**Tail propulsion and steering section for a 124 mm underwater vehicle**

**Who needs it**
- Hydrographic offices and water utilities buy small survey vehicles by tender. They expect their own crews to swap and repair the tail for years.
- We need a complete tail unit: four fins that move independently, and a ducted propeller. Volume: 100 a year.

**Performance**
- Thrust: 102 N at 2 knots and 44 N at 6 knots.
- At most 530 W from the battery, and at most 4,100 rpm at the propeller, because of the sonar.
- Each fin: 30° each way, 300°/s, 1 N m, and 30 N of side force at 6 knots.

**Size and mass**
- At most 410 mm behind the hull's end, and 270 mm across the fins at any angle.
- At most 3.5 kg.

**Environment**
- Seawater to 300 m, IP68. Works at -5 to 40 °C, stored at -40 to 70 °C.

**Must fit**
- Hull: 124 mm outside, 119 H8 bore, eight radial M2.5 screws 6 mm from its end.
- Vehicle harness: 8-pin micro wet-mate plug, 5 A a pin, 41 mm below the axis. It brings 60 V (54 to 63 V), a 12 V signal supply and CAN.
- Mast foot: 27.5 mm diameter, 20 mm deep, on top, 72.5 mm behind the hull's end.

**Service**
- A crew changes a fin with hand tools and opens no seal.
- A flooded tail must not flood the vehicle.
- One service a year.

**Cost**
- At most 5,000 euros to make, and at most 10,000 euros of tooling in total.

**Maker**
- A marine equipment firm with lathes, mills, grinding, a press, welding and an assembly room. Regional suppliers offer moulding, casting, sheet metal, gears, rubber, printing, coatings, forgings and circuit boards.

**Design reasoning**

**What 300 m and 6 knots ask**

1. **Pressure.** 1,025 × 9.81 × 300 gives 3.0 MPa. On the 119 mm joint that is 33 kN, which pushes the tail against the hull. A collar between 119 and 124 mm has about 820 mm² left after its chamfer and notches and bears 41 MPa, so the joint screws carry none of it.

2. **Fins.** I take 30 N at 85 mm from the hull's axis and 20 mm ahead of the fin's shaft, which asks 0.6 N m. At 6 knots the dynamic pressure is 4.9 kPa. With the span limited, the area comes from a chord of about 90 mm: some 5,700 mm², which needs a lift coefficient of 1.1 at full angle.

3. **Propeller.** I estimate 0.96 N m at 4,100 rpm for 102 N, or 412 W at the shaft. Momentum theory needs about 340 W for that thrust through a 75 mm duct with a 30 mm hub. Little is left for losses, so thrust must be proved in a tank.

**Where the water stops**

4. **One dry room.** The shell, the steering housing and the motor share one dry space; the tail cone, the neck and the mast's well flood. Separate pressure cases for four servos, a motor and boards would each need seals, connectors and length. The front bulkhead has a solid 8 mm floor. If the tail floods, that floor sees 1.24 × 3.0 × 61²/8² = 216 MPa as a plate freely supported at the collar, before its stiff rim and the connector's hole are counted.

5. **Shell.** It is 6061-T6 with a 3 mm wall, thinning to 2.6 mm under the outer taper. Hoop stress there is 3.0 × 61.6/2.6 = 71 MPa. The short-cylinder formula puts elastic buckling near 17 MPa over the 95 mm between its supports, so yield comes first, near 12 MPa. The mast's port needs a thick boss. Welding one on would soften the T6, so the tube starts heavy and is milled away around the boss.

**Turning a propeller without a shaft seal**

6. **Magnetic coupling.** A seal on an 8 mm shaft would rub at 1.7 m/s under 3 MPa. Instead, ten magnets inside a closed cup drive ten outside it, and every pressure seal of this drive is static. I expect slip at about 2 N m against the motor's 1.05 N m peak. It also protects the drive if the propeller fouls.

7. **Cup.** The wall must be thin, because it lies in the magnets' gap. Titanium of 0.6 mm bears 3.0 × 13.5/0.6 = 68 MPa, a quarter of its yield stress, and elastic buckling lies near 28 MPa. A plastic such as PEEK, with a twenty-fifth of the stiffness, would collapse near 1 MPa.

8. **Direct drive.** A frameless 50 × 32 mm motor gives 1 N m at 4,100 rpm, so no gearbox adds length or noise. Its ribbed aluminium housing stands in water. The wet shaft runs in two ceramic 698 bearings; ahead thrust ends on a lip in their bell, astern thrust on a circlip.

**Four fins in one plane**

9. **Servos beside the fin axes.** Four 15 mm wide cases pointing at the centre can start no closer than 7.5 mm from it. With 30.5 mm of case and 15 mm of seal cartridge they reach 53 mm, level with the cone's skin, before any coupling. So the cases sit 16.5 mm to one side in a pinwheel, and spur gears of 20 and 30 teeth bridge the offset. The servo's 1.1 N m and 450°/s become 1.65 N m and 300°/s, less friction. Tooth load is 1.1/0.008 = 137 N.

10. **A cartridge for each fin.** Shaft, bushes, two O-rings and follower gear come out together from outside. Water pushes each 8 mm shaft inward with 150 N, which its head carries on the outer bush. A pin stops the fin at 35°.

11. **A fin that changes at the quay.** Two M2.5 screws hold it to a stainless fork outside every seal. In a knock the fork's M3 screw yields at about 170 N on the tip, before the shaft does. All four fins are the same piece.

**Power through eight small pins**

12. **Two pairs for 60 V.** One pair would pass 300 W. At 54 V full thrust asks 480/54 = 8.9 A, and the servos' peaks would add 1.2 A, more than the 10 A allowed. So the controller holds the bridge to 480 W, and each servo is limited to its rated 1 A, 50 W for the four: 530 W together, 9.8 A at 54 V. The motor is wound for 54 V; a 60 V winding would lose a tenth of its speed there, and a fifth of the thrust. The remaining pins carry the signal supply and CAN. One board makes 12 V for the servos; the other drives the motor and sheds heat through a pad, a plate and four posts to the wetted housing.

13. **Leads.** Every lead has a keyed plug. Servo leads lie in open slots of the servo frame; motor leads pass windows in the end shield and the frame's 16 mm bore. Two leak probes share one input. There are no hoses.

**Aluminium beside stainless and titanium**

14. The outer aluminium is hard anodised. A 21 g zinc anode shows through a window in the cone, and serrated washers on bare seats, with the shell screws' bare countersinks, bond the hull's pieces to it. Holes in the bearing bell and slots in the neck drain the wet parts, so little water stays to freeze in storage.

**Making 100 a year**

- Hull pieces, cartridges and shafts: turned, then milled and drilled. Running journals are ground.
- Cone, neck with duct, and fins: PA12, powder printed and painted. Moulds for them, with side cores, would pass the tooling limit.
- Propeller and hub cap: grade 2 titanium bar. The cap is turned; the propeller is milled from both faces, its blade tails down to 0.4 mm towards the tips, too thin to cast reliably.
- Gears: 42CrMo4, hobbed. Heat plate: 5052, laser cut.
- Bought: motor, servos, magnets, bearings, bushes, O-rings, connector, anode, plugs and screws.

**Assembly**

1. Build the motor, coupling and wet bearings into one thruster.
2. Screw the servos to their frame, centre them and slide the frame into the housing.
3. Push each fin cartridge into mesh from outside.
4. Fit the thruster, both boards and the heat plate.
5. Fit the shell with its port, plug in the pigtail, close the bulkhead and test under vacuum.
6. Fit cone, anode, forks, fins, neck and propeller. Measure the bonding, then test under pressure.

**Check against the brief**

- Thrust: to be tested at both speeds, with little margin: eddy currents in the cup raise the 0.96 to 0.99 N m, of the motor's 1 N m. For 44 N at 6 knots I estimate 0.6 N m. If thrust falls short, duct and propeller must grow. The bridge passes the 480 W down to 54 V, where they take 8.9 A.
- Power: missed by 2.5 W. 480 W for the motor and 50 W for the servos use the whole 530 W, and the signal supply's 12 V × 0.21 A comes on top. The bridge's limit must fall to 477 W, and the limits be tested.
- Propeller speed: to be tested together with thrust. The motor is rated at 4,100 rpm, and its controller must hold that limit.
- Fin travel: met, 30° with stops at 35°.
- Fin speed, torque and side force: to be tested with seal friction under pressure. The servos' limit leaves no peak above the 1.65 N m. Speed has nothing in hand: if friction slows the fins, the gear ratio must fall.
- Length: met, 369.5 of 410 mm behind the hull's end.
- Span: met, 234 mm at neutral and 239 mm hard over, of 270 mm.
- Mass: missed, about 3.7 kg by summing the pieces. The titanium propeller and hub cap are dearer, but save about 80 g against 316. A thinner shell must save what it can: its wall has to be worked out against buckling and the bending beside the port's boss, and the model that follows doesn't have it yet. The rest is a question to the buyer.
- 300 m and IP68: to be tested. The port's screw holes and the steering housing's 3.4 mm pocket corners must have their stresses worked out first.
- Temperature: to be tested; the NBR rings stiffen towards -40 °C.
- Hull: met, with a 118.94 mm coated spigot for the 119 H8 bore, a 124 mm collar, and eight M2.5 threads 6 mm from the hull's end.
- Harness: to be tested. At 9.8 A the paired pins carry 4.9 A each of their 5 A, and only if they share it evenly. A pin 3% over its share is overloaded, so the bridge needs a lower limit near 54 V.
- Mast: the foot fits the 28 mm well, 20.4 mm deep at its shallowest, once the mast's cable gland replaces the vacuum plug, which stands 4 mm into it. A 20 mm foot leaves the gland's head 0.4 mm, so it must be hollow there; that and the mast's fixing are still to be settled.
- Fin change: met, with two screws. Spare fins need their tongues rubbed to a push fit beforehand.
- Flooded tail: to be tested at the bulkhead, after working out the stress at the connector's hole and checking the connector's rating from behind.
- Yearly service: to be tested; the anode's life is an estimate.
- Cost and tooling: not costed; quotes must be added up against both limits. Printed fairings, bought servos and direct drive serve them.

Three trade-offs remain. The shell's four rear screws lie under the cone, so taking the shell off means stripping the tail. The printed duct leaves 1 mm at the blade tips, which a side push of about 100 N closes. Stiffer struts must be worked out; until then nobody may carry the unit by its duct while it runs. The controller must start the propeller with too little torque and speed to hurt a hand, and stop it when its load shows air. The model has neither yet; all these levels need tests, and thrust may drop out in waves. The servo converter's circuit must be checked against its data sheet before boards are ordered.

Next, and all before release:

1. Prove the slow start and the stop in air.
2. Work out the lighter shell and ask the buyer; after a no other pieces must lose mass too.

design.py (build123d, millimetres) builds the pieces and their assembly, and ends with product, the parts list, where each made piece names the folder of its shop programs. Its other words: bodies: what moves as one, the first standing still; joins: how the copies of a body hold; joints: a tree, each at 0 in the pose drawn; couples: gears, screws, belts and cables; cables: drawn only; order: each copy with the way it comes from, and how far; show: about six seconds of the product at work; stands: false if it is held, hung or bolted down; mounted: what a wall, door or bench holds; part_of: the larger machine; carries: the load of its use; yearly: how many are made in a year; spec: the ratings, loads, sizes and flows of such a product; drives: what moves each axis; tolerances: datums, sizes and fits that matter, by piece. Part 1 of 3:

FILE: design.py
"""Tail power section of a 124 mm autonomous underwater vehicle: four fins and a ducted propeller."""

import collections
import math

from build123d import *


# A piece on the hull's axis has z aft and x toward the port; its ..._AT is the station of its origin, from the spigot's front face.
# A piece on a radial axis has z outward and x aft; its ..._R is the radius of its origin.
# A turned outline is a list of (diameter, z), (diameter, z, chamfer) or Bow(diameter, z, radius), a point that is reached by a convex arc.
Bow = collections.namedtuple("Bow", "d z radius")

NOSE_DOWN, ROLL, NOSE_HEIGHT = 7.87, 45, 58.73
FIN_TRIMS = (-1, -8, 8, 7)
FIN_TRAVEL = 30  # each way from neutral
BLADE_CLOCK = 32

# ---- Fits and threads
SLIP, CLOSE = 0.06, 0.03  # off the shaft, for a pilot and for a close fit
ANODISE = 0.03  # hard anodising takes this from a bore and adds it to a spigot; the sizes are those before the coat
COATED_SLIP, COATED_CLOSE = SLIP + 2 * ANODISE, CLOSE + 2 * ANODISE  # off the shaft, where both sides are hard anodised
EDGE, LEAD_IN = 0.3, 0.5
PITCH = {2.5: 0.45, 3: 0.5, 6: 1}
CLEAR = {2.5: 2.9, 3: 3.4}
SINK_D = 4.9  # countersink for ISO 7046 M2.5
BOND_D, BOND_T = {2.5: 4.8, 3: 5.5}, 0.5  # serrated washers on bare seats bond the hull's pieces to the anode
SEAL_CORD, SEAL_WIDE, SEAL_DEEP = 1.8, 2.5, 1.45  # O-rings of the spigots, and their grooves; every O-ring is fitted with silicone grease
SEAL_LEAD, SEAL_LEAD_L = 0.55, 1.5  # a lead-in of 20 degrees
SMALL_CORD, SMALL_WIDE, SMALL_DEEP = 1.5, 2, 1.15
FACE_CORD, FACE_WIDE, FACE_DEEP = 2, 2.7, 1.5

# ---- Bulkhead
HULL_D, SPIGOT_D, SPIGOT_L, COLLAR_L = 124, 119, 19.5, 5  # the spigot enters a 119 H8 hull bore
CUP_D, CUP_DEPTH = 108, 20
FLOOR_T, LAND_L, LAND_STEP, LAND_BORE, LAND_GROOVES, BACK_D = 8, 17.5, 6.5, 110, (9, 12.8), 99
SPIGOT_GROOVES = (2.5, 7)
SPIGOT_SCREWS_AT, SHELL_SCREWS_AT, HULL_SCREWS = 13.5, 28, 8
SPIGOT_TAP, LAND_TAP = 3, 6.5
PRY_D, PRY_DEEP, PRY_CLOCKS = 8, 1.5, (150, 300)  # notches on each side of the collar, for a blade
CONNECTOR_R, CONNECTOR_THREAD, CONNECTOR_PITCH = 41, 11.11, 1.27  # 7/16-20 UNF
SHELL_AT = SPIGOT_L + COLLAR_L
BULKHEAD_L = SHELL_AT + LAND_L

# ---- Shell and port: the shell is dry, and bears the sea's 3 MPa
SHELL_L, SHELL_TAPER_L, SHELL_END_D = 133.5, 38, 120
SHELL_MOUTH, SHELL_MOUTH_L, SHELL_BORE = 119, 7, 118  # the O-rings pass the screw holes untouched
LEDGE_D, LEDGE_T, REBATE_D, REBATE_L = 101, 11, 117, 10
PORT_AT, PORT_D, PORT_BORE, PORT_PCD, PORT_SCREWS, PORT_POCKET = 92, 49, 28, 41, 6, 5
PORT_GAP = 0.4
PORT_R, PORT_TUBE, PORT_TUBE_L, PORT_FLOOR_T, PORT_GROOVES, PORT_SEAT, PORT_TAP = 54, 34, 21, 7, (-7.2, -4), 1.5, 4.7
BOSS_R, BOSS_L, BOSS_BORE, BOSS_CORNER = 43, 58, 117.6, 10.5  # the flat boss that carries the port
PLUG_THREAD, FINE_PITCH = 8, 1

# ---- Steering housing
HOUSING_AT = SHELL_AT + SHELL_L - REBATE_L
HOUSING_L, HOUSING_D, HOUSING_FLANGE_T, HOUSING_NOSE_D, HOUSING_NOSE_L = 75, 86, 6, 92, 12
HOUSING_SPIGOT_L, HOUSING_GROOVES, HOUSING_BORE, HOUSING_BORE_L, HOUSING_MOUTH = 10, (-8.5, -4.7), 83, 6.5, 54
POCKET_W, POCKET_CORNER, POCKET_FLOOR = 61, 8.5, 71
PAD_R, PAD_FROM = 39, 16.5
HOUSING_SCREW_R, HOUSING_SCREW_CLOCK, JACK_CLOCK = 54, 22.5, 45
ANODE_AT, ANODE_CLOCK, ANODE_D, ANODE_L, ANODE_WINDOW = 173, 180, 16, 16, 18  # it comes out through the cone, with the lowest fin hard over

# ---- Fins
FINS, FIN_AT = 4, 202
FIN_TIP_R, FIN_THICK, FIN_TAIL = 117, 0.12, 0.8  # NACA 0012 with a blunt tail
FIN_NOSE_ROOT, FIN_NOSE_TIP, FIN_TAIL_ROOT, FIN_TAIL_TIP = -43, -37.5, 48.5, 50
FIN_NOSE_R, FIN_TAIL_R = 62, 45.5  # the root swings clear of the printed and painted cone
FORK_R, FORK_W, FORK_T, FORK_L, FORK_SCREWS = 48.5, 7, 10.4, 21.5, (10.8, 17.3)
FORK_SLOT, FORK_FOOT, FORK_HOLE, TONGUE_FROM, FIN_PLAY = 4.8, 4, 3.2, 7.3, 0.15

# ---- Fin drives
MODULE, LEADER_TEETH, FOLLOWER_TEETH, GEAR_W, GEAR_R, BACKLASH = 0.8, 20, 30, 4, 25.4, 0.04
LEADER_HUB_D, LEADER_HUB_L, LEADER_POCKET_D, LEADER_POCKET = 9, 1.5, 7, 2.3
SPLINE_D, SPLINE_ROOT, SPLINE_TEETH = 5, 4.5, 25  # 25-tooth servo spline
SERVO_L, SERVO_W, SERVO_UP, SERVO_DOWN, SERVO_NOSE, SERVO_EAR, SERVO_EAR_T = 35, 15, 6.5, 24, 7.5, 6, 2
SERVO_R, SERVO_Y, SERVO_LEAD_Y = 15.5, 16.5, 13.7
GEAR_CENTRES = MODULE * (LEADER_TEETH + FOLLOWER_TEETH) / 2
SERVO_AT = FIN_AT - math.sqrt(GEAR_CENTRES**2 - SERVO_Y**2)
SERVO_HOLES = (SERVO_NOSE - SERVO_L - SERVO_EAR / 2, SERVO_NOSE + SERVO_EAR / 2)
FRAME_AT = HOUSING_AT + HOUSING_BORE_L
FRAME_DISC_T, FRAME_D, FRAME_L, FRAME_FLAT, FRAME_GAP, FRAME_BORE, FRAME_MOUTH = 4, 56, 50.5, 22, (8.4, 44), 16, 19  # the motor's plugs pass through the bore
FRAME_STEP, FRAME_CORNER = SERVO_Y - SERVO_W / 2 - 0.3, 6.5
FRAME_SCREW_R, FRAME_SCREW_CLOCK, LEAD_SLOT_W, LEAD_SLOT_R = 36.3, 16, 6, 14.5
DOWEL_D, DOWEL_L, DOWEL_DEEP = 3, 8, 4.5
CARTRIDGE_D, CARTRIDGE_IN, CARTRIDGE_OUT, CARTRIDGE_NOSE = 27, 8.5, 6.4, 16  # the follower gear passes through the cartridge's seat
CARTRIDGE_FLANGE_D, CARTRIDGE_FLANGE_T, CARTRIDGE_SCREW_R, CARTRIDGE_CLOCKS = 40, 3.5, 17, (0, 140, 220)  # uneven, so that it fits one way only
CARTRIDGE_BORE, CARTRIDGE_GROOVE, GLANDS = 8.2, -5, (-3.5, -0.6)
STOP_R, STOP_ANGLE, STOP_DEEP = 9.5, 35, 5  # a pin in the cartridge, and a notch in the follower gear
BUSH_D, BUSH_L, BUSH_FLANGE_D, BUSH_FLANGE_T, BUSH_SEAT, BUSH_OVERSIZE = 10, 4, 15, 1, 4.2, 0.06
BUSH_BORE = 8.09  # as sold; pressed in, it closes to 8 E10
STOCK_D, STOCK_HEAD_D, STOCK_HEAD_L, STOCK_TAP = 8, 12.8, 4, 6.8  # the fin shaft; the fork's screw yields at 170 N on the fin's tip, the shaft at 260 N
STOCK_END_D, STOCK_FLATS = 6, 5
STOCK_R = PAD_R + CARTRIDGE_OUT + BUSH_FLANGE_T
CLAMP_D, CLAMP_T, CLAMP_TAP = 9, 0.8, 8  # ISO 7093 M3 washer, and the thread of its screw

# ---- Thruster
MOTOR_AT = HOUSING_AT + HOUSING_L
MOTOR_L, MOTOR_D, MOTOR_FLANGE_D, MOTOR_FLANGE_T = 40, 65, 80, 4
MOTOR_WAIST, MOTOR_GROOVES, MOTOR_GROOVE_W = 56, (8, 15, 22), 5.5
MOTOR_SCREW_R, MOTOR_SCREW_CLOCK, BELL_SCREW_CLOCK = 36, 20, 74
STATOR_D, STATOR_BORE, STACK_L, STACK_END, WINDING_L, STATOR_RIM, STATOR_SLOTS = 50, 35, 32, 30.5, 4, 1.6, 18
AIR_GAP, ROTOR_BORE, ROTOR_L, ROTOR_POLES, GLUE = 0.6, 26, 36, 20, 0.05
BEARING_BORE, BEARING_D, BEARING_W, SHOULDER_D, LIP_D = 8, 19, 6, 11, 16  # 698
FRONT_BEARING, REAR_BEARING, MOTOR_BOSS_L, WAVE_H = -11, 35.5, 2.5, 1  # the wave washer is 1.9 high when free, and gives 25 N
SHIELD_D, SHIELD_T, SHIELD_FRONT, SHIELD_BOSS_D, SHIELD_WEB, SHIELD_ROOM = 56, 4, -13.5, 24, (-10.5, -7.5), 47.6
WINDOW_R, WINDOW_L, WINDOW_W, WINDOW_CLOCKS = 17.6, 17, 10.5, (50, -50)  # for the phase plug and the Hall plug
DRAIN_D, DRAIN_R = 3, 21.8  # leads a leak at the barrier cup to the probe
MOTOR_SHAFT_L, ROTOR_SHOULDER_D, ROTOR_SHOULDER_L, ROTOR_LAND, ROTOR_WAIST = 61.5, 28, 1.5, 8, 14
CUP_AT = MOTOR_AT + MOTOR_L
BARRIER_BORE, BARRIER_WALL, BARRIER_DEPTH, BARRIER_END, BARRIER_FLANGE_T, BARRIER_STEP = 25.8, 0.6, 25.2, 2.5, 2, 1
MAGNETS, MAGNET_AT, MAGNET_L, MAGNET_ARC, INNER_MAGNET_T, OUTER_MAGNET_T = 10, 270, 17, 32, 3, 2  # poles alternate; the coupling slips at 2 N m
HUB_D, HUB_COLLAR_D, HUB_COLLAR_L, PIN_D = 18.7, 21, 4, 2
JACKET_D, JACKET_BORE, JACKET_FLANGE_T, JACKET_L, YOKE_BORE = 40.2, 38.6, 2.5, 24.5, 34.2
JACKET_AT = MAGNET_AT - JACKET_FLANGE_T
LINER_BORE, LINER_D, LINER_DEPTH, LINER_WALL, LINER_HUB_D, LINER_POCKET_D, LINER_SEAT = 28.4, 30, 24.2, 3, 14, 10, 27
BELL_AT = CUP_AT + BARRIER_FLANGE_T
BELL_L, BELL_FLANGE_T, BELL_D, BELL_BORE, BELL_DEPTH, BELL_SHOULDER, BELL_TUBE = 79, 4, 45, 41.5, 33, 36, 24
WET_BEARINGS, CIRCLIP_D, CIRCLIP_T, CIRCLIP_GROOVE, FLUSH_D, FLUSH_Z, FILTER_L, FILTER_T = (44, 70), 20, 1, 1.1, 4, 14, 10, 0.3
VENT_Z = 54  # between the wet bearings
SHAFT_AT = BELL_AT + WET_BEARINGS[1] + BEARING_W
SHAFT_AHEAD, SHAFT_FLATS, SHAFT_FLATS_L = 46, 7, 6.5
SHAFT_COLLAR_L, SHAFT_SEAT_L, SHAFT_L, SHAFT_THREAD, DRIVE_PIN_D, DRIVE_PIN_L, DRIVE_PIN_Z = 6, 12.5, 40, 6, 3, 14, 2.3
SHAFT_TAIL_D, SHAFT_TAIL_L = 4.5, 7  # plain, for the hub cap's set screw

# ---- Cone, neck and duct
CONE_AT, NECK_AT = HOUSING_AT + HOUSING_FLANGE_T, 265
CONE_SKIN = ((119.6, 158.3), (104.4, 205), (73.6, 264.6))  # (diameter, station), one arc
CONE_WALL, PRINT_PLAY = 2.5, 0.4
CONE_SCREW_R, CONE_SCREW_CLOCK, SCOOP_D, SCOOP_FLOOR, CONE_HOLE = 55.5, 67.5, 6.5, 11, 14.5
NECK_SKIN = ((73.4, 0), (69.4, 6), (59, 18), (46, 38), (38.4, 52), (33.2, 67), (30.4, 81))
NECK_ROOM = ((65.4, 4), (62.8, 7.5), (54.6, 18), (46.4, 31), (34, 52), (30, 62), (24.4, 66))
NECK_SCREW_R, NECK_SCREW_CLOCK, NECK_POCKET_D, NECK_POCKET_FLOOR = 28, 29, 6, 11
SLOT_W, SLOT_FROM, SLOT_TO, SLOT_PITCH = 2.8, 12, 50, 18
DUCT_FROM, DUCT_L, DUCT_BORE = 69, 38, 75
NOZZLE_IN = ((0, 0.1825), (0.0125, 0.1466), (0.05, 0.1087), (0.1, 0.0634), (0.2, 0.0217), (0.3, 0.0048), (0.4, 0))  # 19A nozzle, in duct lengths
NOZZLE_EXIT, NOZZLE_OUT = ((0.6, 0), (0.8, 0.0082), (1, 0.0236)), ((1, 0.0636), (0.05, 0.208), (0.0125, 0.2072))
STRUTS, STRUT_CLOCK, STRUT_SET = 5, 40, -8  # swept, and set at an angle to the flow
STRUT_ROWS = ((14, 65.3, 15, 8), (17.5, 66.4, 12, 5.4), (21, 67.4, 10.2, 3.7), (29, 69.9, 9.8, 3.4), (37, 72.3, 9.8, 3.7), (40.5, 73.6, 10.2, 5.4), (43.5, 74.8, 10.6, 8))  # radius, z, chord, thickness
DIMPLES, DIMPLE_D, DIMPLE_Z, DIMPLE_R = 6, 2, 77, 43

# ---- Propeller
PROPELLER_AT = SHAFT_AT + SHAFT_COLLAR_L
PROPELLER_D, PROPELLER_HUB_D, PROPELLER_L, BLADES, BLADE_Z, BLADE_TAIL, BLADE_FILLET = 73, 30, 22, 3, 10, 0.4, 1
PROPELLER_PITCH = 105  # right hand; about 44 N at 6 knots, 3450 rpm and 0.6 N m, and 102 N at 2 knots, 4100 rpm and 0.96 N m
BLADE_ROWS = ((11, 6.5, 4.4, 1.6, 1.9), (14.5, 7, 4.1, 1.45, 1.8), (18, 7.5, 3.8, 1.3, 0.8), (21.5, 7.8, 3.45, 1.15, 0.45), (25, 8, 3.1, 1, 0.4), (31, 8, 2.6, 0.7, 0.4),
              (35, 7.5, 2.3, 0.5, 0.4), (37.5, 6, 1.9, 0.4, 0.4))  # radius, half width, thickness, camber, thickness of the tail
NUT_POCKET_D, NUT_SEAT, PIN_SLOT = 20, 13, (15, 3.4, 4.4)
CAP_AT = PROPELLER_AT + PROPELLER_L
CAP_BAND, CAP_L, CAP_NOSE_D, CAP_PILOT, CAP_TAP, CAP_HOLE_D, CAP_HOLE_DEEP, CAP_HOLE_Z = 4.5, 20, 6, 1.5, 12.5, 2.5, 4, 8

# ---- Boards
BOARD_T, BOARD_HOLE, BOARD_SCREW_R, BOARD_SCREW_CLOCK, STANDOFF_L, PILLAR_L, WASHER_T = 1.6, 2.7, 30, 45, 6, 30, 0.5
DISTRIBUTOR_D, DISTRIBUTOR_BORE, DISTRIBUTOR_AT = 74, 32, FRAME_AT - FRAME_DISC_T - STANDOFF_L
DRIVER_D, DRIVER_NOTCH_D, DRIVER_NOTCH_X, DRIVER_AT = 74, 14, -27, DISTRIBUTOR_AT - 2 * BOARD_T - WASHER_T - PILLAR_L
THERMAL_PAD, THERMAL_PAD_X = (18, 36, 6), 8  # the heat plate squeezes it by a fifth
CONVERTER_PAD, CONVERTER_PAD_Y = (30, 12, 7), 25.5  # under the servos' converter; the servo frame squeezes it by a seventh
PLATE_D, PLATE_T, PLATE_TOP, PLATE_CORNER, POST_D, POST_L, POST_R, POST_CLOCKS = 100, 2.5, 27.5, 3, 8, 32, 45.3, (62, 118, 242, 298)
PLATE_AT = HOUSING_AT - HOUSING_SPIGOT_L - POST_L - PLATE_T
SUPPLY_WINDOW, PHASE_NOTCH = (13, 9), (4, 17)  # keep the plate 4.7 mm from the solder posts of the two power sockets
HARNESS_X, HARNESS_SIZE, HARNESS_CUTOUT = -29, (16.4, 7.4, 17), (18.6, 7.8)  # the socket that the connector's pigtail plugs into
PROBE_SIZE, PROBE_R, PROBE_CLOCK, PROBE_Y, PROBE_AT = (5, 10, 3), 45.5, 195, 17.5, 213
# JST VH and PH, and Molex Micro-Fit 3.0: pitch, rows, the plug's ends beyond the pins, its two sides, the socket's height, the mated height
PLUG_KINDS = {"VH": (3.96, 1, 1.2, (-4.05, 1.25), 11.2, 16.5), "PH": (2, 1, 1.2, (-2.05, 0.95), 5.7, 8), "Micro-Fit": (3, 2, 2.8, (-2.65, 2.7), 8.5, 17.6)}
SOCKET_FLOOR = 0.8
SERVO_SOCKET_R = 21.5
SOCKETS = {  # kind, pins, and x, y and angle of the middle of its pins on its board
    "supply in": ("VH", 2, 6.5, -28.8, 0), "phases": ("VH", 3, 28.5, 0, 90), "signals in": ("PH", 5, -25, 12.5, 0), "hall": ("PH", 6, -24.5, -11, 0),
    "inlet": ("Micro-Fit", 8, 0, -27, 0), "supply out": ("VH", 2, -27, -4, 90), "signals out": ("PH", 5, 27.3, 9.6, 180), "leak": ("PH", 2, -27, 9, 0),
    **{f"servo {k + 1}": ("PH", 4, SERVO_SOCKET_R * math.cos(a), SERVO_SOCKET_R * math.sin(a), 90 + math.degrees(a)) for k in range(FINS) for a in [math.radians(-135 - 90 * k)]},
}

BASE = (Align.CENTER, Align.CENTER, Align.MIN)
TOP = (Align.CENTER, Align.CENTER, Align.MAX)


# ---- Helpers
def broken(points):
    """A turned outline with its chamfers drawn."""
    out = []
    for k, (d, z, *size) in enumerate(points):
        if not size or isinstance(points[k], Bow):
            out.append(points[k])
            continue
        for other in (points[k - 1], points[(k + 1) % len(points)]):
            share = size[0] / math.hypot((other[0] - d) / 2, other[1] - z)
            out.append((d + (other[0] - d) * share, z + (other[1] - z) * share))
    return out


def section(points):
    """The half section of a turned piece."""
    corners, edges = broken(points), []
    for last, end in zip(corners, corners[1:] + corners[:1]):
        a, b = (Vector(d / 2, 0, z) for d, z, *_ in (last, end))
        if isinstance(end, Bow):
            rise = end.radius - math.sqrt(end.radius**2 - (b - a).length**2 / 4)
            edges.append(Edge.make_three_point_arc(a, (a + b) / 2 + Vector(0, 1, 0).cross(b - a).normalized() * rise, b))
        else:
            edges.append(Edge.make_line(a, b))
    return Face(Wire(edges))


def tangent_bow(d, z, length, drop):
    """The end of an arc that leaves a cylinder of diameter d at z, and falls by drop on the radius."""
    return Bow(d - 2 * drop, z + length, (length**2 + drop**2) / (2 * drop))


def band(inner, outer, z, length):
    """The half section of a groove or a sleeve."""
    return section([(inner, z), (outer, z), (outer, z + length), (inner, z + length)])


def around(count, r, z=0, clock=0, facing=1):
    """Places on a bolt circle; each has its z out of the metal: aft if facing is 1, ahead if -1."""
    return [Rot(0, 0, clock + k * 360 / count) * Pos(r, 0, z) * Rot(0 if facing > 0 else 180, 0, 0) for k in range(count)]


def clocked(clocks, r, z=0, facing=1):
    """Like around, at uneven angles."""
    return [around(1, r, z, clock, facing)[0] for clock in clocks]


def radial(count, r, z, clock=0):
    """Places round the axis; each has its z outward and its x aft."""
    return [Rot(0, 0, clock + k * 360 / count) * Location(Plane((r, 0, z), x_dir=(0, 0, 1), z_dir=(1, 0, 0))) for k in range(count)]


def core_depth(d, depth):
    """How deep the tap drill goes for a blind thread."""
    return depth + 2 * PITCH[d]


def drilled(d, depth):
    """A hole that ends in the drill's point."""
    return Solid.revolve(section([(0, 0.5), (d, 0.5), (d, -depth), (0, -depth - 0.3 * d)]), 360, Axis.Z)


def tapped(d, depth, point=0.3):
    """A blind thread, with its tap drill below it."""
    core, floor = d - PITCH[d], -core_depth(d, depth)
    return Solid.revolve(section([(0, 0.5), (d, 0.5), (d, -depth), (core, -depth), (core, floor), (0, floor - point * core)]), 360, Axis.Z)


def through(d, depth):
    return Solid.make_cylinder(d / 2, depth + 1, Plane.XY.offset(-depth - 0.5))


def countersunk(depth):
    return Solid.revolve(section([(0, 0.5), (SINK_D + 1, 0.5), (CLEAR[2.5], (CLEAR[2.5] - SINK_D) / 2), (CLEAR[2.5], -depth), (0, -depth)]), 360, Axis.Z)


def cut(tool, places):
    """Takes a hole out of the piece in hand, at each place."""
    add([place * tool for place in places], mode=Mode.SUBTRACT)


# ---- Bulkhead, shell and port
BULKHEAD_OUT = [(SPIGOT_D - 1.1, 0), (SPIGOT_D - SLIP - ANODISE, 1.4), (SPIGOT_D - SLIP - ANODISE, SPIGOT_L), (HULL_D, SPIGOT_L, EDGE), (HULL_D, SHELL_AT, EDGE),
                (SHELL_MOUTH - COATED_SLIP, SHELL_AT), (SHELL_MOUTH - COATED_SLIP, SHELL_AT + LAND_STEP), (SHELL_BORE - COATED_SLIP, SHELL_AT + LAND_STEP + LEAD_IN),
                (SHELL_BORE - COATED_SLIP, BULKHEAD_L, 0.6)]
BULKHEAD_IN = [(LAND_BORE, BULKHEAD_L, EDGE), (LAND_BORE, SHELL_SCREWS_AT + 4), (BACK_D, SHELL_SCREWS_AT + 4, EDGE), (BACK_D, CUP_DEPTH + FLOOR_T), (0, CUP_DEPTH + FLOOR_T),
               (0, CUP_DEPTH), (CUP_D, CUP_DEPTH), (CUP_D, 0, LEAD_IN)]
SPIGOT_HOLES = radial(HULL_SCREWS, SPIGOT_D / 2, SPIGOT_SCREWS_AT)
LAND_HOLES = radial(HULL_SCREWS, SHELL_MOUTH / 2, SHELL_SCREWS_AT)
CONNECTOR_SEAT = around(1, CONNECTOR_R, CUP_DEPTH, 180, -1)
COLLAR_NOTCHES = clocked(PRY_CLOCKS, (SPIGOT_D + PRY_D) / 2 + 0.2, SPIGOT_L, -1)


def make_bulkhead():
    with BuildPart() as bulkhead:
        revolve(section(BULKHEAD_OUT + BULKHEAD_IN), Axis.Z)
        for z in SPIGOT_GROOVES:
            revolve(band(SPIGOT_D - 2 * SEAL_DEEP, HULL_D, z, SEAL_WIDE), Axis.Z, mode=Mode.SUBTRACT)
        for z in LAND_GROOVES:
            revolve(band(SHELL_BORE - 2 * SEAL_DEEP, HULL_D, SHELL_AT + z, SEAL_WIDE), Axis.Z, mode=Mode.SUBTRACT)
        with Locations(*COLLAR_NOTCHES):
            Cylinder(PRY_D / 2, PRY_DEEP, align=TOP, mode=Mode.SUBTRACT)
        cut(tapped(2.5, SPIGOT_TAP, point=0), SPIGOT_HOLES)  # flat floors leave 1.6 of wall
        cut(tapped(2.5, LAND_TAP), LAND_HOLES)
        cut(through(CONNECTOR_THREAD, FLOOR_T), CONNECTOR_SEAT)
    return bulkhead.part


LEDGE_TOP, BOSS_FROM = SHELL_L - REBATE_L, PORT_AT - SHELL_AT - BOSS_L / 2
SHELL_OUT = [(HULL_D, 0, EDGE), (HULL_D, SHELL_L - SHELL_TAPER_L), tangent_bow(HULL_D, SHELL_L - SHELL_TAPER_L, SHELL_TAPER_L, (HULL_D - SHELL_END_D) / 2)]
SHELL_IN = [(REBATE_D, SHELL_L, LEAD_IN), (REBATE_D, LEDGE_TOP), (LEDGE_D + 2 * SEAL_LEAD, LEDGE_TOP), (LEDGE_D, LEDGE_TOP - SEAL_LEAD_L), (LEDGE_D, LEDGE_TOP - LEDGE_T),
            (SHELL_BORE, LEDGE_TOP - LEDGE_T), (SHELL_BORE, BOSS_FROM + BOSS_L), (2 * BOSS_R - 1, BOSS_FROM + BOSS_L), (2 * BOSS_R - 1, BOSS_FROM), (SHELL_BORE, BOSS_FROM),
            (SHELL_BORE, SHELL_MOUTH_L + SEAL_LEAD_L), (SHELL_MOUTH, SHELL_MOUTH_L), (SHELL_MOUTH, 0, LEAD_IN)]
SHELL_SINKS = radial(HULL_SCREWS, HULL_D / 2, SHELL_SCREWS_AT - SHELL_AT)
SHELL_NOTCHES = clocked(PRY_CLOCKS, (HULL_D + SHELL_MOUTH) / 4, 0, -1)
LEDGE_THREADS, LEDGE_TAP = around(4, HOUSING_SCREW_R, LEDGE_TOP, HOUSING_SCREW_CLOCK), 6.8
PORT_SEATING = radial(1, PORT_R, PORT_AT - SHELL_AT)
PORT_THREADS = [PORT_SEATING[0] * place for place in around(PORT_SCREWS, PORT_PCD / 2)]
PORT_TOP = HULL_D / 2 - PORT_R


def sealed_bore(d, depth):
    """A hole with a lead-in of 30 degrees for an O-ring."""
    return [(d + 2 * LEAD_IN, 0), (d, -LEAD_IN / math.tan(math.radians(30))), (d, -depth), (0, -depth)]


def make_shell():
    with BuildPart() as shell:
        revolve(section(SHELL_OUT + SHELL_IN), Axis.Z)
        with BuildSketch(Plane.XY.offset(BOSS_FROM)) as room:
            Circle(BOSS_BORE / 2)
            split(bisect_by=Plane.YZ.offset(BOSS_R), keep=Keep.BOTTOM)
            fillet(room.vertices().group_by(Axis.X)[-1], BOSS_CORNER)
        extrude(amount=BOSS_L, mode=Mode.SUBTRACT)  # leaves the port's boss
        recess = [(0, PORT_TOP + 1), (PORT_D + PORT_GAP, PORT_TOP + 1), (PORT_D + PORT_GAP, 0)]
        cut(Solid.revolve(section(recess + sealed_bore(PORT_TUBE, PORT_R - BOSS_R + 1)), 360, Axis.Z), PORT_SEATING)
        cut(tapped(2.5, PORT_TAP), PORT_THREADS)
        cut(countersunk(3), SHELL_SINKS)
        cut(tapped(3, LEDGE_TAP), LEDGE_THREADS)
        with Locations(*SHELL_NOTCHES):
            Cylinder(PRY_D / 2, PRY_DEEP, align=TOP, mode=Mode.SUBTRACT)
    return shell.part


PORT_FLOOR = PORT_FLOOR_T - PORT_TUBE_L
PORT_OUT = [(0, -PORT_TUBE_L), (PORT_TUBE - COATED_SLIP, -PORT_TUBE_L, LEAD_IN), (PORT_TUBE - COATED_SLIP, 0), (PORT_D, 0, EDGE), (PORT_D, PORT_TOP + 0.5)]
PORT_IN = [(PORT_BORE, PORT_TOP + 0.5), (PORT_BORE, PORT_FLOOR), (0, PORT_FLOOR)]
PORT_HOLES, PLUG_SEAT = around(PORT_SCREWS, PORT_PCD / 2, PORT_SEAT), Pos(0, 0, PORT_FLOOR)


def make_port_flange():
    """A sealed well for the foot of a mast or sensor, whose cable gland then takes the place of the vacuum plug in the floor."""
    with BuildPart() as port:
        revolve(section(PORT_OUT + PORT_IN), Axis.Z)
        for z in PORT_GROOVES:
            revolve(band(PORT_TUBE - 2 * SMALL_DEEP, PORT_TUBE, z, SMALL_WIDE), Axis.Z, mode=Mode.SUBTRACT)
        with Locations((0, 0, -PORT_R)):
            Cylinder(HULL_D / 2, 2 * PORT_D, rotation=(0, 90, 0), mode=Mode.INTERSECT)  # flush with the shell
        with Locations(*PORT_HOLES):
            Cylinder(PORT_POCKET / 2, PORT_TOP, align=BASE, mode=Mode.SUBTRACT)
        cut(through(CLEAR[2.5], PORT_SEAT), PORT_HOLES)
        cut(through(PLUG_THREAD, PORT_FLOOR_T), [PLUG_SEAT])
    return port.part


# ---- Steering housing, servo frame and heat plate
HOUSING_OUT = [(LEDGE_D - COATED_SLIP, -HOUSING_SPIGOT_L, 0.6), (LEDGE_D - COATED_SLIP, 0), (REBATE_D - 0.3, 0, EDGE), (REBATE_D - 0.3, HOUSING_FLANGE_T, EDGE), (HOUSING_NOSE_D, HOUSING_FLANGE_T),
               (HOUSING_NOSE_D, HOUSING_NOSE_L), (HOUSING_D, HOUSING_NOSE_L + 3), (HOUSING_D, HOUSING_L, LEAD_IN)]
HOUSING_IN = [(HOUSING_MOUTH, HOUSING_L, LEAD_IN), (HOUSING_MOUTH, POCKET_FLOOR), (POCKET_W - 1, POCKET_FLOOR), (POCKET_W - 1, HOUSING_BORE_L),
              (HOUSING_BORE, HOUSING_BORE_L), (HOUSING_BORE, -HOUSING_SPIGOT_L, LEAD_IN)]
HOUSING_PADS, ANODE_SEAT = radial(FINS, PAD_R, FIN_AT - HOUSING_AT), radial(1, PAD_R, ANODE_AT - HOUSING_AT, ANODE_CLOCK)[0]
CARTRIDGE_HOLES = clocked(CARTRIDGE_CLOCKS, CARTRIDGE_SCREW_R, CARTRIDGE_FLANGE_T)
PAD_THREADS = [[pad * hole for hole in clocked(CARTRIDGE_CLOCKS, CARTRIDGE_SCREW_R)] for pad in HOUSING_PADS]
FLANGE_HOLES = around(4, HOUSING_SCREW_R, 0, HOUSING_SCREW_CLOCK, -1)
FLANGE_THREADS = around(4, CONE_SCREW_R, 0, CONE_SCREW_CLOCK, -1) + around(2, HOUSING_SCREW_R, 0, JACK_CLOCK, -1)  # two housing screws jack the shell off here
POST_THREADS = clocked(POST_CLOCKS, POST_R, -HOUSING_SPIGOT_L, -1)
FRAME_THREADS = around(4, FRAME_SCREW_R, HOUSING_BORE_L, FRAME_SCREW_CLOCK, -1)
DOWEL_SEAT = around(1, FRAME_SCREW_R, HOUSING_BORE_L, -FRAME_SCREW_CLOCK, -1)
MOTOR_THREADS = around(4, MOTOR_SCREW_R, HOUSING_L, MOTOR_SCREW_CLOCK)
PAD_TAP, HOUSING_TAP, POST_TAP = 5.2, 7, 7


def make_steering_housing():
    with BuildPart() as housing:
        revolve(section(HOUSING_OUT + HOUSING_IN), Axis.Z)
        for z in HOUSING_GROOVES:
            revolve(band(LEDGE_D - 2 * SEAL_DEEP, LEDGE_D, z, SEAL_WIDE), Axis.Z, mode=Mode.SUBTRACT)
        with BuildSketch(Plane.XY.offset(HOUSING_BORE_L)):
            RectangleRounded(POCKET_W, POCKET_W, POCKET_CORNER)
        extrude(amount=POCKET_FLOOR - HOUSING_BORE_L, mode=Mode.SUBTRACT)
        with Locations(*radial(FINS, PAD_R, PAD_FROM)):
            Box(HOUSING_L, HOUSING_D, HOUSING_D / 2 - PAD_R + 1, align=(Align.MIN, Align.CENTER, Align.MIN), mode=Mode.SUBTRACT)
        cut(Solid.revolve(section([(0, 0), *sealed_bore(CARTRIDGE_D, CARTRIDGE_IN + 1)]), 360, Axis.Z), HOUSING_PADS)
        cut(tapped(2.5, PAD_TAP), sum(PAD_THREADS, [ANODE_SEAT]))
        cut(through(CLEAR[3], HOUSING_FLANGE_T), FLANGE_HOLES)
        cut(through(3, HOUSING_FLANGE_T), FLANGE_THREADS)
        cut(tapped(3, POST_TAP), POST_THREADS)
        cut(tapped(3, HOUSING_TAP), FRAME_THREADS + MOTOR_THREADS)
        cut(drilled(DOWEL_D, DOWEL_DEEP + 1), DOWEL_SEAT)
    return housing.part


FRAME_OUT = [(HOUSING_BORE - SLIP - ANODISE, -FRAME_DISC_T, EDGE), (HOUSING_BORE - SLIP - ANODISE, 0, 0.6), (FRAME_D, 0), (FRAME_D, FRAME_L, EDGE)]
FRAME_IN = [(FRAME_MOUTH, FRAME_L), (FRAME_BORE, FRAME_L - (FRAME_MOUTH - FRAME_BORE) / 2), (FRAME_BORE, -FRAME_DISC_T, 1)]
SERVO_SEATS = [place * Pos(0, -SERVO_Y) for place in radial(FINS, SERVO_R, SERVO_AT - FRAME_AT)]
EAR_THREADS = [seat * Pos(x, 0) for seat in SERVO_SEATS for x in SERVO_HOLES]
FRAME_HOLES = around(4, FRAME_SCREW_R, -FRAME_DISC_T, FRAME_SCREW_CLOCK, -1)
DOWEL_HOLE = around(1, FRAME_SCREW_R, -FRAME_DISC_T, -FRAME_SCREW_CLOCK, -1)
STANDOFF_THREADS = around(4, BOARD_SCREW_R, -FRAME_DISC_T, BOARD_SCREW_CLOCK, -1)
EAR_TAP = 7


def make_servo_frame():
    with BuildPart() as frame:
        revolve(section(FRAME_OUT + FRAME_IN), Axis.Z)
        corner = (Align.MIN, Align.CENTER, Align.MIN)
        with PolarLocations(0, FINS):
            with Locations((FRAME_FLAT, 0, 0)):
                Box(FRAME_D, FRAME_D, FRAME_L, align=corner, mode=Mode.SUBTRACT)  # passes under the follower gears
            with Locations((SERVO_Y - SERVO_W / 2, 0, FRAME_GAP[0])):
                Box(FRAME_D, FRAME_D, FRAME_GAP[1] - FRAME_GAP[0], align=corner, mode=Mode.SUBTRACT)  # room for the cases
        with BuildSketch(*(Plane(place) for place in radial(FINS, SERVO_R, 0))), Locations((0, -FRAME_STEP)):
            RectangleRounded(2 * FRAME_L, FRAME_D, FRAME_CORNER, align=(Align.MIN, Align.MAX))
        extrude(amount=FRAME_D, mode=Mode.SUBTRACT)  # seats of the servos' ears
        with BuildSketch(Plane.XY.offset(-FRAME_DISC_T)), PolarLocations(LEAD_SLOT_R + HOUSING_BORE / 4, FINS):
            SlotCenterToCenter(HOUSING_BORE / 2, LEAD_SLOT_W)
        extrude(amount=FRAME_DISC_T + FRAME_GAP[0], mode=Mode.SUBTRACT)  # each servo slides in sideways with its lead in a slot; the lowest slot drains the pocket
        cut(tapped(2.5, EAR_TAP), EAR_THREADS)
        cut(through(CLEAR[3], FRAME_DISC_T), FRAME_HOLES)
        cut(through(DOWEL_D + 0.1, FRAME_DISC_T), DOWEL_HOLE)
        cut(through(2.5, FRAME_DISC_T), STANDOFF_THREADS)
    return frame.part


PLATE_HOLES, SUPPLY_POSTS = clocked(POST_CLOCKS, POST_R, 0, -1), SOCKETS["supply in"][2:4]


def make_heat_plate():
    """Takes the driver's heat through four posts to the wetted housing."""
    with BuildPart() as plate:
        with BuildSketch() as outline:
            Circle(PLATE_D / 2)
            split(bisect_by=Plane.YZ.offset(PLATE_TOP), keep=Keep.BOTTOM)  # passes under the port
            fillet(outline.vertices().group_by(Axis.X)[-1], PLATE_CORNER)
            with Locations((HARNESS_X, 0)):
                Rectangle(*HARNESS_CUTOUT, rotation=90, mode=Mode.SUBTRACT)
            with Locations(SUPPLY_POSTS):
                Rectangle(*SUPPLY_WINDOW, mode=Mode.SUBTRACT)
            with Locations((PLATE_TOP, 0)):
                Rectangle(*PHASE_NOTCH, align=(Align.MAX, Align.CENTER), mode=Mode.SUBTRACT)
        extrude(amount=PLATE_T)
        cut(through(CLEAR[3], PLATE_T), PLATE_HOLES)
    return plate.part


# ---- Fin drive
def gear_outline(teeth):
    """Involute teeth of 20 degrees, the first on x."""
    pitch_r = MODULE * teeth / 2
    base_r, tip_r, root_r = pitch_r * math.cos(math.radians(20)), pitch_r + MODULE, pitch_r - 1.25 * MODULE
    involute = lambda r: math.tan(a := math.acos(min(base_r / r, 1))) - a
    half = lambda r: (math.pi * MODULE / 2 - BACKLASH) / (2 * pitch_r) + involute(pitch_r) - involute(r)
    at = lambda r, a: Vector(r * math.cos(a), r * math.sin(a))
    low, step, edges = max(base_r, root_r + 0.2), 2 * math.pi / teeth, []
    flank = (low, (low + tip_r) / 2, tip_r)
    for a in (k * step for k in range(teeth)):
        edges += [Edge.make_line(at(root_r, a - half(low)), at(low, a - half(low))),
                  Edge.make_three_point_arc(*(at(r, a - half(r)) for r in flank)),
                  Edge.make_three_point_arc(at(tip_r, a - half(tip_r)), at(tip_r, a), at(tip_r, a + half(tip_r))),
                  Edge.make_three_point_arc(*(at(r, a + half(r)) for r in flank[::-1])),
                  Edge.make_line(at(low, a + half(low)), at(root_r, a + half(low))),
                  Edge.make_line(at(root_r, a + half(low)), at(root_r, a + step - half(low)))]
    return Face(Wire(edges))


def spline_points(play=0):
    """The serration of a servo's output."""
    corners = [((SPLINE_ROOT if k % 2 else SPLINE_D) - play, k * math.pi / SPLINE_TEETH) for k in range(2 * SPLINE_TEETH)]
    return [(d / 2 * math.cos(a), d / 2 * math.sin(a)) for d, a in corners]


def make_leader_gear():
    with BuildPart() as gear:
        extrude(gear_outline(LEADER_TEETH), GEAR_W, dir=(0, 0, 1))
        Cylinder(LEADER_HUB_D / 2, LEADER_HUB_L, align=TOP)
        with Locations((0, 0, GEAR_W)):
            Cylinder(LEADER_POCKET_D / 2, LEADER_POCKET, align=TOP, mode=Mode.SUBTRACT)
        with BuildSketch():
            Polygon(*spline_points(), align=None)
        extrude(amount=GEAR_W, both=True, mode=Mode.SUBTRACT)
    return gear.part


def two_flats(d, across):
    with BuildSketch() as outline:
        Circle(d / 2)
        Rectangle(across, 2 * d, mode=Mode.INTERSECT)
    return outline.sketch


NOTCH_FROM, NOTCH_TO = STOP_R - 0.2, STOP_R + 5  # radii of the stop pin's axis


def make_follower_gear():
    bore = two_flats(STOCK_END_D, STOCK_FLATS)
    with BuildPart() as gear:
        extrude(gear_outline(FOLLOWER_TEETH), GEAR_W, dir=(0, 0, 1))
        extrude(bore, GEAR_W, mode=Mode.SUBTRACT)
        with BuildSketch():
            with BuildLine():
                inner, outer = (CenterArc((0, 0), r, -STOP_ANGLE, 2 * STOP_ANGLE) for r in (NOTCH_FROM, NOTCH_TO))
                for end in (0, 1):
                    Line(inner @ end, outer @ end)
            make_face()
            offset(amount=DOWEL_D / 2)
        extrude(amount=GEAR_W, mode=Mode.SUBTRACT)  # the stop pin's way
    return gear.part


CARTRIDGE_OUTSIDE = [(CARTRIDGE_D - COATED_CLOSE, -CARTRIDGE_IN, LEAD_IN), (CARTRIDGE_D - COATED_CLOSE, 0), (CARTRIDGE_FLANGE_D, 0, EDGE), (CARTRIDGE_FLANGE_D, CARTRIDGE_FLANGE_T, EDGE),
                     (CARTRIDGE_NOSE, CARTRIDGE_FLANGE_T), (CARTRIDGE_NOSE, CARTRIDGE_OUT, EDGE)]
BUSH_HOLE, STOP_HOLE = BUSH_D + ANODISE, DOWEL_D + ANODISE
CARTRIDGE_INSIDE = [(BUSH_HOLE, CARTRIDGE_OUT, EDGE), (BUSH_HOLE, CARTRIDGE_OUT - BUSH_SEAT), (CARTRIDGE_BORE, CARTRIDGE_OUT - BUSH_SEAT),
                    (CARTRIDGE_BORE, BUSH_SEAT - CARTRIDGE_IN), (BUSH_HOLE, BUSH_SEAT - CARTRIDGE_IN), (BUSH_HOLE, -CARTRIDGE_IN, EDGE)]
STOP_SEAT = around(1, STOP_R, -CARTRIDGE_IN, 0, -1)


def make_seal_cartridge():
    """Is built up on the bench with its shaft and gear, and comes out as one from the outside."""
    with BuildPart() as cartridge:
        revolve(section(CARTRIDGE_OUTSIDE + CARTRIDGE_INSIDE), Axis.Z)
        revolve(band(CARTRIDGE_D - 2 * SMALL_DEEP, CARTRIDGE_D, CARTRIDGE_GROOVE, SMALL_WIDE), Axis.Z, mode=Mode.SUBTRACT)
        for z in GLANDS:
            revolve(band(STOCK_D, STOCK_D + 2 * SMALL_DEEP, z, SMALL_WIDE), Axis.Z, mode=Mode.SUBTRACT)
        cut(through(CLEAR[2.5], CARTRIDGE_FLANGE_T), CARTRIDGE_HOLES)
        cut(drilled(STOP_HOLE, STOP_DEEP + 0.5), STOP_SEAT)
    return cartridge.part


STOCK_SHOULDER, STOCK_FLOOR = GEAR_R + GEAR_W - STOCK_R, FORK_R - STOCK_R
STOCK_TIP = STOCK_SHOULDER - GEAR_W + 0.3
STOCK_OUT = [(0, STOCK_TIP), (STOCK_END_D - CLOSE, STOCK_TIP, EDGE), (STOCK_END_D - CLOSE, STOCK_SHOULDER), (STOCK_D - 2 * SEAL_LEAD, STOCK_SHOULDER),
             (STOCK_D - CLOSE, STOCK_SHOULDER + SEAL_LEAD_L), (STOCK_D - CLOSE, 0), (STOCK_HEAD_D, 0, EDGE), (STOCK_HEAD_D, STOCK_HEAD_L, EDGE), (0, STOCK_HEAD_L)]
STOCK_THREADS = [Pos(0, 0, STOCK_FLOOR)], around(1, 0, STOCK_TIP, 0, -1)


def make_fin_shaft():
    """Flats and shoulder are smaller than the bore of the fitted O-rings, which meet only the ramp behind them."""
    with BuildPart() as shaft:
        revolve(section(STOCK_OUT), Axis.Z)
        with Locations(*around(2, (STOCK_FLATS - CLOSE) / 2 + 1, STOCK_SHOULDER)):
            Box(2, STOCK_D, GEAR_W, align=TOP, mode=Mode.SUBTRACT)  # flats for the follower gear
        with Locations((0, 0, STOCK_FLOOR)):
            Box(FORK_W, 2 * STOCK_HEAD_D, STOCK_HEAD_L, align=BASE, mode=Mode.SUBTRACT)  # slot for the fork
        for places, depth in zip(STOCK_THREADS, (STOCK_TAP, CLAMP_TAP)):
            cut(tapped(3, depth), places)
    return shaft.part


def fork_outline(width, length):
    """A strip with a round end, in the plane of the fin."""
    with BuildSketch(Plane.XZ) as strip:
        Rectangle(width, length - width / 2, align=(Align.CENTER, Align.MIN))
        with Locations((0, length - width / 2)):
            Circle(width / 2)
    return strip.sketch


FORK_HOLES = [Pos(0, -FORK_T / 2, z) * Rot(90, 0, 0) for z in FORK_SCREWS]
FORK_CHEEK = (FORK_T - FORK_SLOT) / 2


def make_root_fork():
    outline = fork_outline(FORK_W - CLOSE, FORK_L)
    with BuildPart() as fork:
        extrude(outline, FORK_T / 2, both=True)
        with Locations((0, 0, FORK_FOOT)):
            Box(2 * FORK_W, FORK_SLOT, FORK_L, align=BASE, mode=Mode.SUBTRACT)
        cut(through(FORK_HOLE, FORK_FOOT), [Pos(0, 0, FORK_FOOT)])
        cut(countersunk(FORK_CHEEK + 0.5), FORK_HOLES)
        cut(through(2.5, FORK_T), FORK_HOLES)
    return fork.part


def foil(nose, tail, z):
    """A symmetric NACA section."""
    chord = tail - nose
    half = lambda s: 5 * FIN_THICK * chord * (0.2969 * math.sqrt(s) - 0.126 * s - 0.3516 * s**2 + 0.2843 * s**3 - 0.1036 * s**4) + s * FIN_TAIL / 2
    shares = [(1 - math.cos(math.pi * k / 12)) / 2 for k in range(13)]
    points = [(nose + s * chord, half(s), z) for s in shares[:0:-1]] + [(nose + s * chord, -half(s), z) for s in shares]
    return Face(Wire([Edge.make_spline(points), Edge.make_line(points[-1], points[0])]))


def make_fin():
    """Its origin is the fork's."""
    nose_z, tail_z, tip_z = FIN_NOSE_R - FORK_R, FIN_TAIL_R - FORK_R, FIN_TIP_R - FORK_R
    low_nose = FIN_NOSE_ROOT - (FIN_NOSE_TIP - FIN_NOSE_ROOT) * (nose_z - tail_z + 1) / (tip_z - nose_z)
    rise = (nose_z - tail_z) / (FIN_TAIL_ROOT - FIN_NOSE_ROOT)
    recess = fork_outline(FORK_W + 2 * FIN_PLAY, FORK_L + FIN_PLAY)
    with BuildPart() as fin:
        loft([foil(low_nose, FIN_TAIL_ROOT, tail_z - 1), foil(FIN_NOSE_TIP, FIN_TAIL_TIP, tip_z)], ruled=True)
        split(bisect_by=Plane((FIN_NOSE_ROOT, 0, nose_z), z_dir=(rise, 0, 1)))  # the root follows the cone
        for side in (-1, 1):  # the tongue is filled and rubbed down to a push fit, so that the fork's screws clamp it
            extrude(Pos(0, side * (FORK_SLOT - SLIP) / 2) * recess, FORK_T, dir=(0, side, 0), mode=Mode.SUBTRACT)
        Box(FORK_W + 2 * FIN_PLAY, 2 * FORK_T, TONGUE_FROM, align=BASE, mode=Mode.SUBTRACT)
        cut(through(CLEAR[2.5], FORK_T), FORK_HOLES)
    return fin.part


# ---- Thruster
MOTOR_OUT = [(MOTOR_FLANGE_D, 0, EDGE), (MOTOR_FLANGE_D, MOTOR_FLANGE_T, EDGE), (MOTOR_D, MOTOR_FLANGE_T), (MOTOR_D, MOTOR_L, LEAD_IN),
             (BARRIER_BORE - CLOSE - ANODISE, MOTOR_L), (BARRIER_BORE - CLOSE - ANODISE, MOTOR_L + MOTOR_BOSS_L, EDGE)]
MOTOR_IN = [(LIP_D, MOTOR_L + MOTOR_BOSS_L), (LIP_D, REAR_BEARING + BEARING_W), (BEARING_D, REAR_BEARING + BEARING_W), (BEARING_D, REAR_BEARING, EDGE),
            (STATOR_D - 2.4, REAR_BEARING), (STATOR_D - 2.4, STACK_END), (STATOR_D + GLUE, STACK_END), (STATOR_D + GLUE, SHIELD_T, EDGE), (SHIELD_D, SHIELD_T),
            (SHIELD_D, FACE_DEEP, EDGE), (SHIELD_D + 2 * FACE_WIDE, FACE_DEEP), (SHIELD_D + 2 * FACE_WIDE, 0)]
MOTOR_HOLES = around(4, MOTOR_SCREW_R, MOTOR_FLANGE_T, MOTOR_SCREW_CLOCK)

TAIL_SCREWS = around(4, NECK_SCREW_R, 0, BELL_SCREW_CLOCK) + around(4, NECK_SCREW_R, 0, NECK_SCREW_CLOCK)
TAIL_THREADS = [Pos(0, 0, MOTOR_L) * place for place in TAIL_SCREWS]
TAIL_TAP = 7.7


def make_motor_housing():
    with BuildPart() as housing:
        revolve(section(MOTOR_OUT + MOTOR_IN), Axis.Z)
        for z in MOTOR_GROOVES:
            revolve(band(MOTOR_WAIST, MOTOR_D + 1, z, MOTOR_GROOVE_W), Axis.Z, mode=Mode.SUBTRACT)  # the ribs between give the motor's heat to the water
        cut(through(CLEAR[3], MOTOR_FLANGE_T), MOTOR_HOLES)
        cut(tapped(3, TAIL_TAP), TAIL_THREADS)
    return housing.part


SHIELD_BOSS_TO = FRONT_BEARING + BEARING_W
SHIELD_OUT = [(SHIELD_BOSS_D, SHIELD_FRONT, LEAD_IN), (SHIELD_BOSS_D, SHIELD_WEB[0]), (HOUSING_MOUTH - 7, SHIELD_WEB[0]), (HOUSING_MOUTH - SLIP - ANODISE, SHIELD_WEB[0] + 5),
              (HOUSING_MOUTH - SLIP - ANODISE, 0.1), (SHIELD_D - CLOSE, 0.1), (SHIELD_D - CLOSE, SHIELD_T, EDGE)]
SHIELD_IN = [(STATOR_D + 0.4, SHIELD_T, EDGE), (STATOR_D + 0.4, STACK_END - STACK_L - 0.5), (SHIELD_ROOM, STACK_END - STACK_L - 2), (SHIELD_ROOM, SHIELD_BOSS_TO),
             (BEARING_D, SHIELD_BOSS_TO, EDGE), (BEARING_D, FRONT_BEARING - WAVE_H), (SHOULDER_D + 1, FRONT_BEARING - WAVE_H), (SHOULDER_D + 1, SHIELD_FRONT)]
WINDOWS, SHIELD_DRAIN = clocked(WINDOW_CLOCKS, WINDOW_R, SHIELD_WEB[1]), around(1, DRAIN_R, SHIELD_WEB[1], 180)


def make_end_shield():
    """Set with a releasable retaining compound, and shut in between the two housings; its bearing slides on the wave washer."""
    with BuildPart() as shield:
        revolve(section(SHIELD_OUT + SHIELD_IN), Axis.Z)
        revolve(band(SHIELD_BOSS_D, SHIELD_ROOM, SHIELD_WEB[1], SHIELD_BOSS_TO - SHIELD_WEB[1]), Axis.Z, mode=Mode.SUBTRACT)  # room for the windings
        with BuildSketch(*(Plane(place) for place in WINDOWS)):
            SlotOverall(WINDOW_L, WINDOW_W, rotation=90)
        extrude(amount=SHIELD_WEB[0] - SHIELD_WEB[1], mode=Mode.SUBTRACT)
        cut(through(DRAIN_D, SHIELD_WEB[1] - SHIELD_WEB[0]), SHIELD_DRAIN)
    return shield.part


ROTOR_END = STACK_END + (ROTOR_L - STACK_L) / 2
JOURNAL_D = BEARING_BORE + 0.005
MOTOR_SHAFT_OUT = [(0, FRONT_BEARING), (JOURNAL_D, FRONT_BEARING, EDGE), (JOURNAL_D, FRONT_BEARING + BEARING_W), (SHOULDER_D, FRONT_BEARING + BEARING_W), (SHOULDER_D, ROTOR_END - ROTOR_L),
                   (ROTOR_BORE - GLUE, ROTOR_END - ROTOR_L, LEAD_IN), (ROTOR_BORE - GLUE, ROTOR_END), (ROTOR_SHOULDER_D, ROTOR_END), (ROTOR_SHOULDER_D, ROTOR_END + ROTOR_SHOULDER_L),
                   (SHOULDER_D, ROTOR_END + ROTOR_SHOULDER_L), (SHOULDER_D, REAR_BEARING), (JOURNAL_D, REAR_BEARING), (JOURNAL_D, REAR_BEARING + BEARING_W + 0.5),
                   (BEARING_BORE - CLOSE, REAR_BEARING + BEARING_W + 1), (BEARING_BORE - CLOSE, MOTOR_SHAFT_L, LEAD_IN), (0, MOTOR_SHAFT_L)]
ROTOR_RELIEF = (ROTOR_END - ROTOR_L + ROTOR_LAND, ROTOR_L - 2 * ROTOR_LAND)  # z, length
DRY_PIN_AT = MAGNET_AT - HUB_COLLAR_L / 2
DRY_PIN_HOLE = radial(1, BEARING_BORE / 2, DRY_PIN_AT - MOTOR_AT)


def make_motor_shaft():
    with BuildPart() as shaft:
        revolve(section(MOTOR_SHAFT_OUT), Axis.Z)
        revolve(band(ROTOR_WAIST, ROTOR_BORE, *ROTOR_RELIEF), Axis.Z, mode=Mode.SUBTRACT)
        cut(through(PIN_D, BEARING_BORE), DRY_PIN_HOLE)
    return shaft.part


HUB_OUT = [(HUB_COLLAR_D, -HUB_COLLAR_L, EDGE), (HUB_COLLAR_D, 0), (HUB_D, 0), (HUB_D, MAGNET_L, EDGE)]
HUB_IN = [(BEARING_BORE, MAGNET_L), (BEARING_BORE, -HUB_COLLAR_L, EDGE)]
HUB_PIN_HOLE = radial(1, HUB_COLLAR_D / 2, DRY_PIN_AT - MAGNET_AT)


def make_magnet_hub():
    with BuildPart() as hub:
        revolve(section(HUB_OUT + HUB_IN), Axis.Z)
        cut(through(PIN_D, HUB_COLLAR_D), HUB_PIN_HOLE)
    return hub.part


BARRIER_OUT = [(MOTOR_D, 0, EDGE), (MOTOR_D, BARRIER_FLANGE_T, EDGE), (BELL_BORE - CLOSE, BARRIER_FLANGE_T), (BELL_BORE - CLOSE, BARRIER_FLANGE_T + BARRIER_STEP, EDGE),
               (BARRIER_BORE + 2 * BARRIER_WALL, BARRIER_FLANGE_T + BARRIER_STEP), (BARRIER_BORE + 2 * BARRIER_WALL, BARRIER_DEPTH + BARRIER_END, LEAD_IN), (0, BARRIER_DEPTH + BARRIER_END)]
BARRIER_IN = [(0, BARRIER_DEPTH), (BARRIER_BORE, BARRIER_DEPTH), (BARRIER_BORE, FACE_DEEP, 0.2), (BARRIER_BORE + 2 * FACE_WIDE, FACE_DEEP), (BARRIER_BORE + 2 * FACE_WIDE, 0)]
BARRIER_HOLES = [Pos(0, 0, BARRIER_FLANGE_T) * place for place in TAIL_SCREWS]


def make_barrier_cup():
    """Eddy currents in its wall take 0.03 N m at full speed."""
    with BuildPart() as cup:
        revolve(section(BARRIER_OUT + BARRIER_IN), Axis.Z)
        cut(through(CLEAR[3], BARRIER_FLANGE_T), BARRIER_HOLES)
    return cup.part


JACKET_OUT = [(JACKET_D, 0, LEAD_IN), (JACKET_D, JACKET_L)]
JACKET_IN = [(JACKET_BORE, JACKET_L), (JACKET_BORE, JACKET_FLANGE_T - 0.2), (LINER_D, JACKET_FLANGE_T - 0.2, EDGE), (LINER_D, 0)]


def make_rotor_jacket():
    """Closes the can: magnets and yoke are potted in epoxy, then both seams are welded from outside by pulsed laser, and leak tested."""
    with BuildPart() as jacket:
        revolve(section(JACKET_OUT + JACKET_IN), Axis.Z)
    return jacket.part


YOKE_OUT = [(JACKET_BORE - GLUE, 0, EDGE), (JACKET_BORE - GLUE, MAGNET_L, LEAD_IN)]
YOKE_IN = [(YOKE_BORE, MAGNET_L), (YOKE_BORE, 0, EDGE)]


def make_rotor_yoke():
    with BuildPart() as yoke:
        revolve(section(YOKE_OUT + YOKE_IN), Axis.Z)
    return yoke.part


YOKE_SEAT, LINER_L = JACKET_FLANGE_T + MAGNET_L, BELL_AT + WET_BEARINGS[0] - JACKET_AT
LINER_FLATS_TO = LINER_SEAT + SHAFT_FLATS_L
LINER_OUT = [(LINER_D - CLOSE, 0), (LINER_D - CLOSE, YOKE_SEAT), (JACKET_BORE - CLOSE, YOKE_SEAT, EDGE), (JACKET_BORE - CLOSE, JACKET_L), (JACKET_D, JACKET_L),
             (JACKET_D, LINER_DEPTH + LINER_WALL, 1), (LINER_HUB_D, LINER_DEPTH + LINER_WALL), (LINER_HUB_D, LINER_L - 2, EDGE), (SHOULDER_D, LINER_L - 2), (SHOULDER_D, LINER_L)]
LINER_IN = [(BEARING_BORE, LINER_L, EDGE), (BEARING_BORE, LINER_FLATS_TO), (SHAFT_FLATS - 0.1, LINER_FLATS_TO), (SHAFT_FLATS - 0.1, LINER_SEAT), (LINER_POCKET_D, LINER_SEAT),
            (LINER_POCKET_D, LINER_DEPTH), (LINER_BORE, LINER_DEPTH), (LINER_BORE, 0)]


def make_rotor_liner():
    """Its hub drives the propeller shaft by two flats, and clamps both inner rings against the shaft's collar."""
    bore = two_flats(BEARING_BORE, SHAFT_FLATS)
    with BuildPart() as liner:
        revolve(section(LINER_OUT + LINER_IN), Axis.Z)
        extrude(bore, LINER_L, mode=Mode.SUBTRACT)
    return liner.part


BELL_OUT = [(MOTOR_D, 0, EDGE), (MOTOR_D, BELL_FLANGE_T, LEAD_IN), (BELL_D, BELL_FLANGE_T), (BELL_D, BELL_SHOULDER, 5), (BELL_TUBE, BELL_SHOULDER), (BELL_TUBE, BELL_L, LEAD_IN)]
BELL_SEAT = BEARING_D + ANODISE + 0.01  # a sliding fit, for the ceramic rings
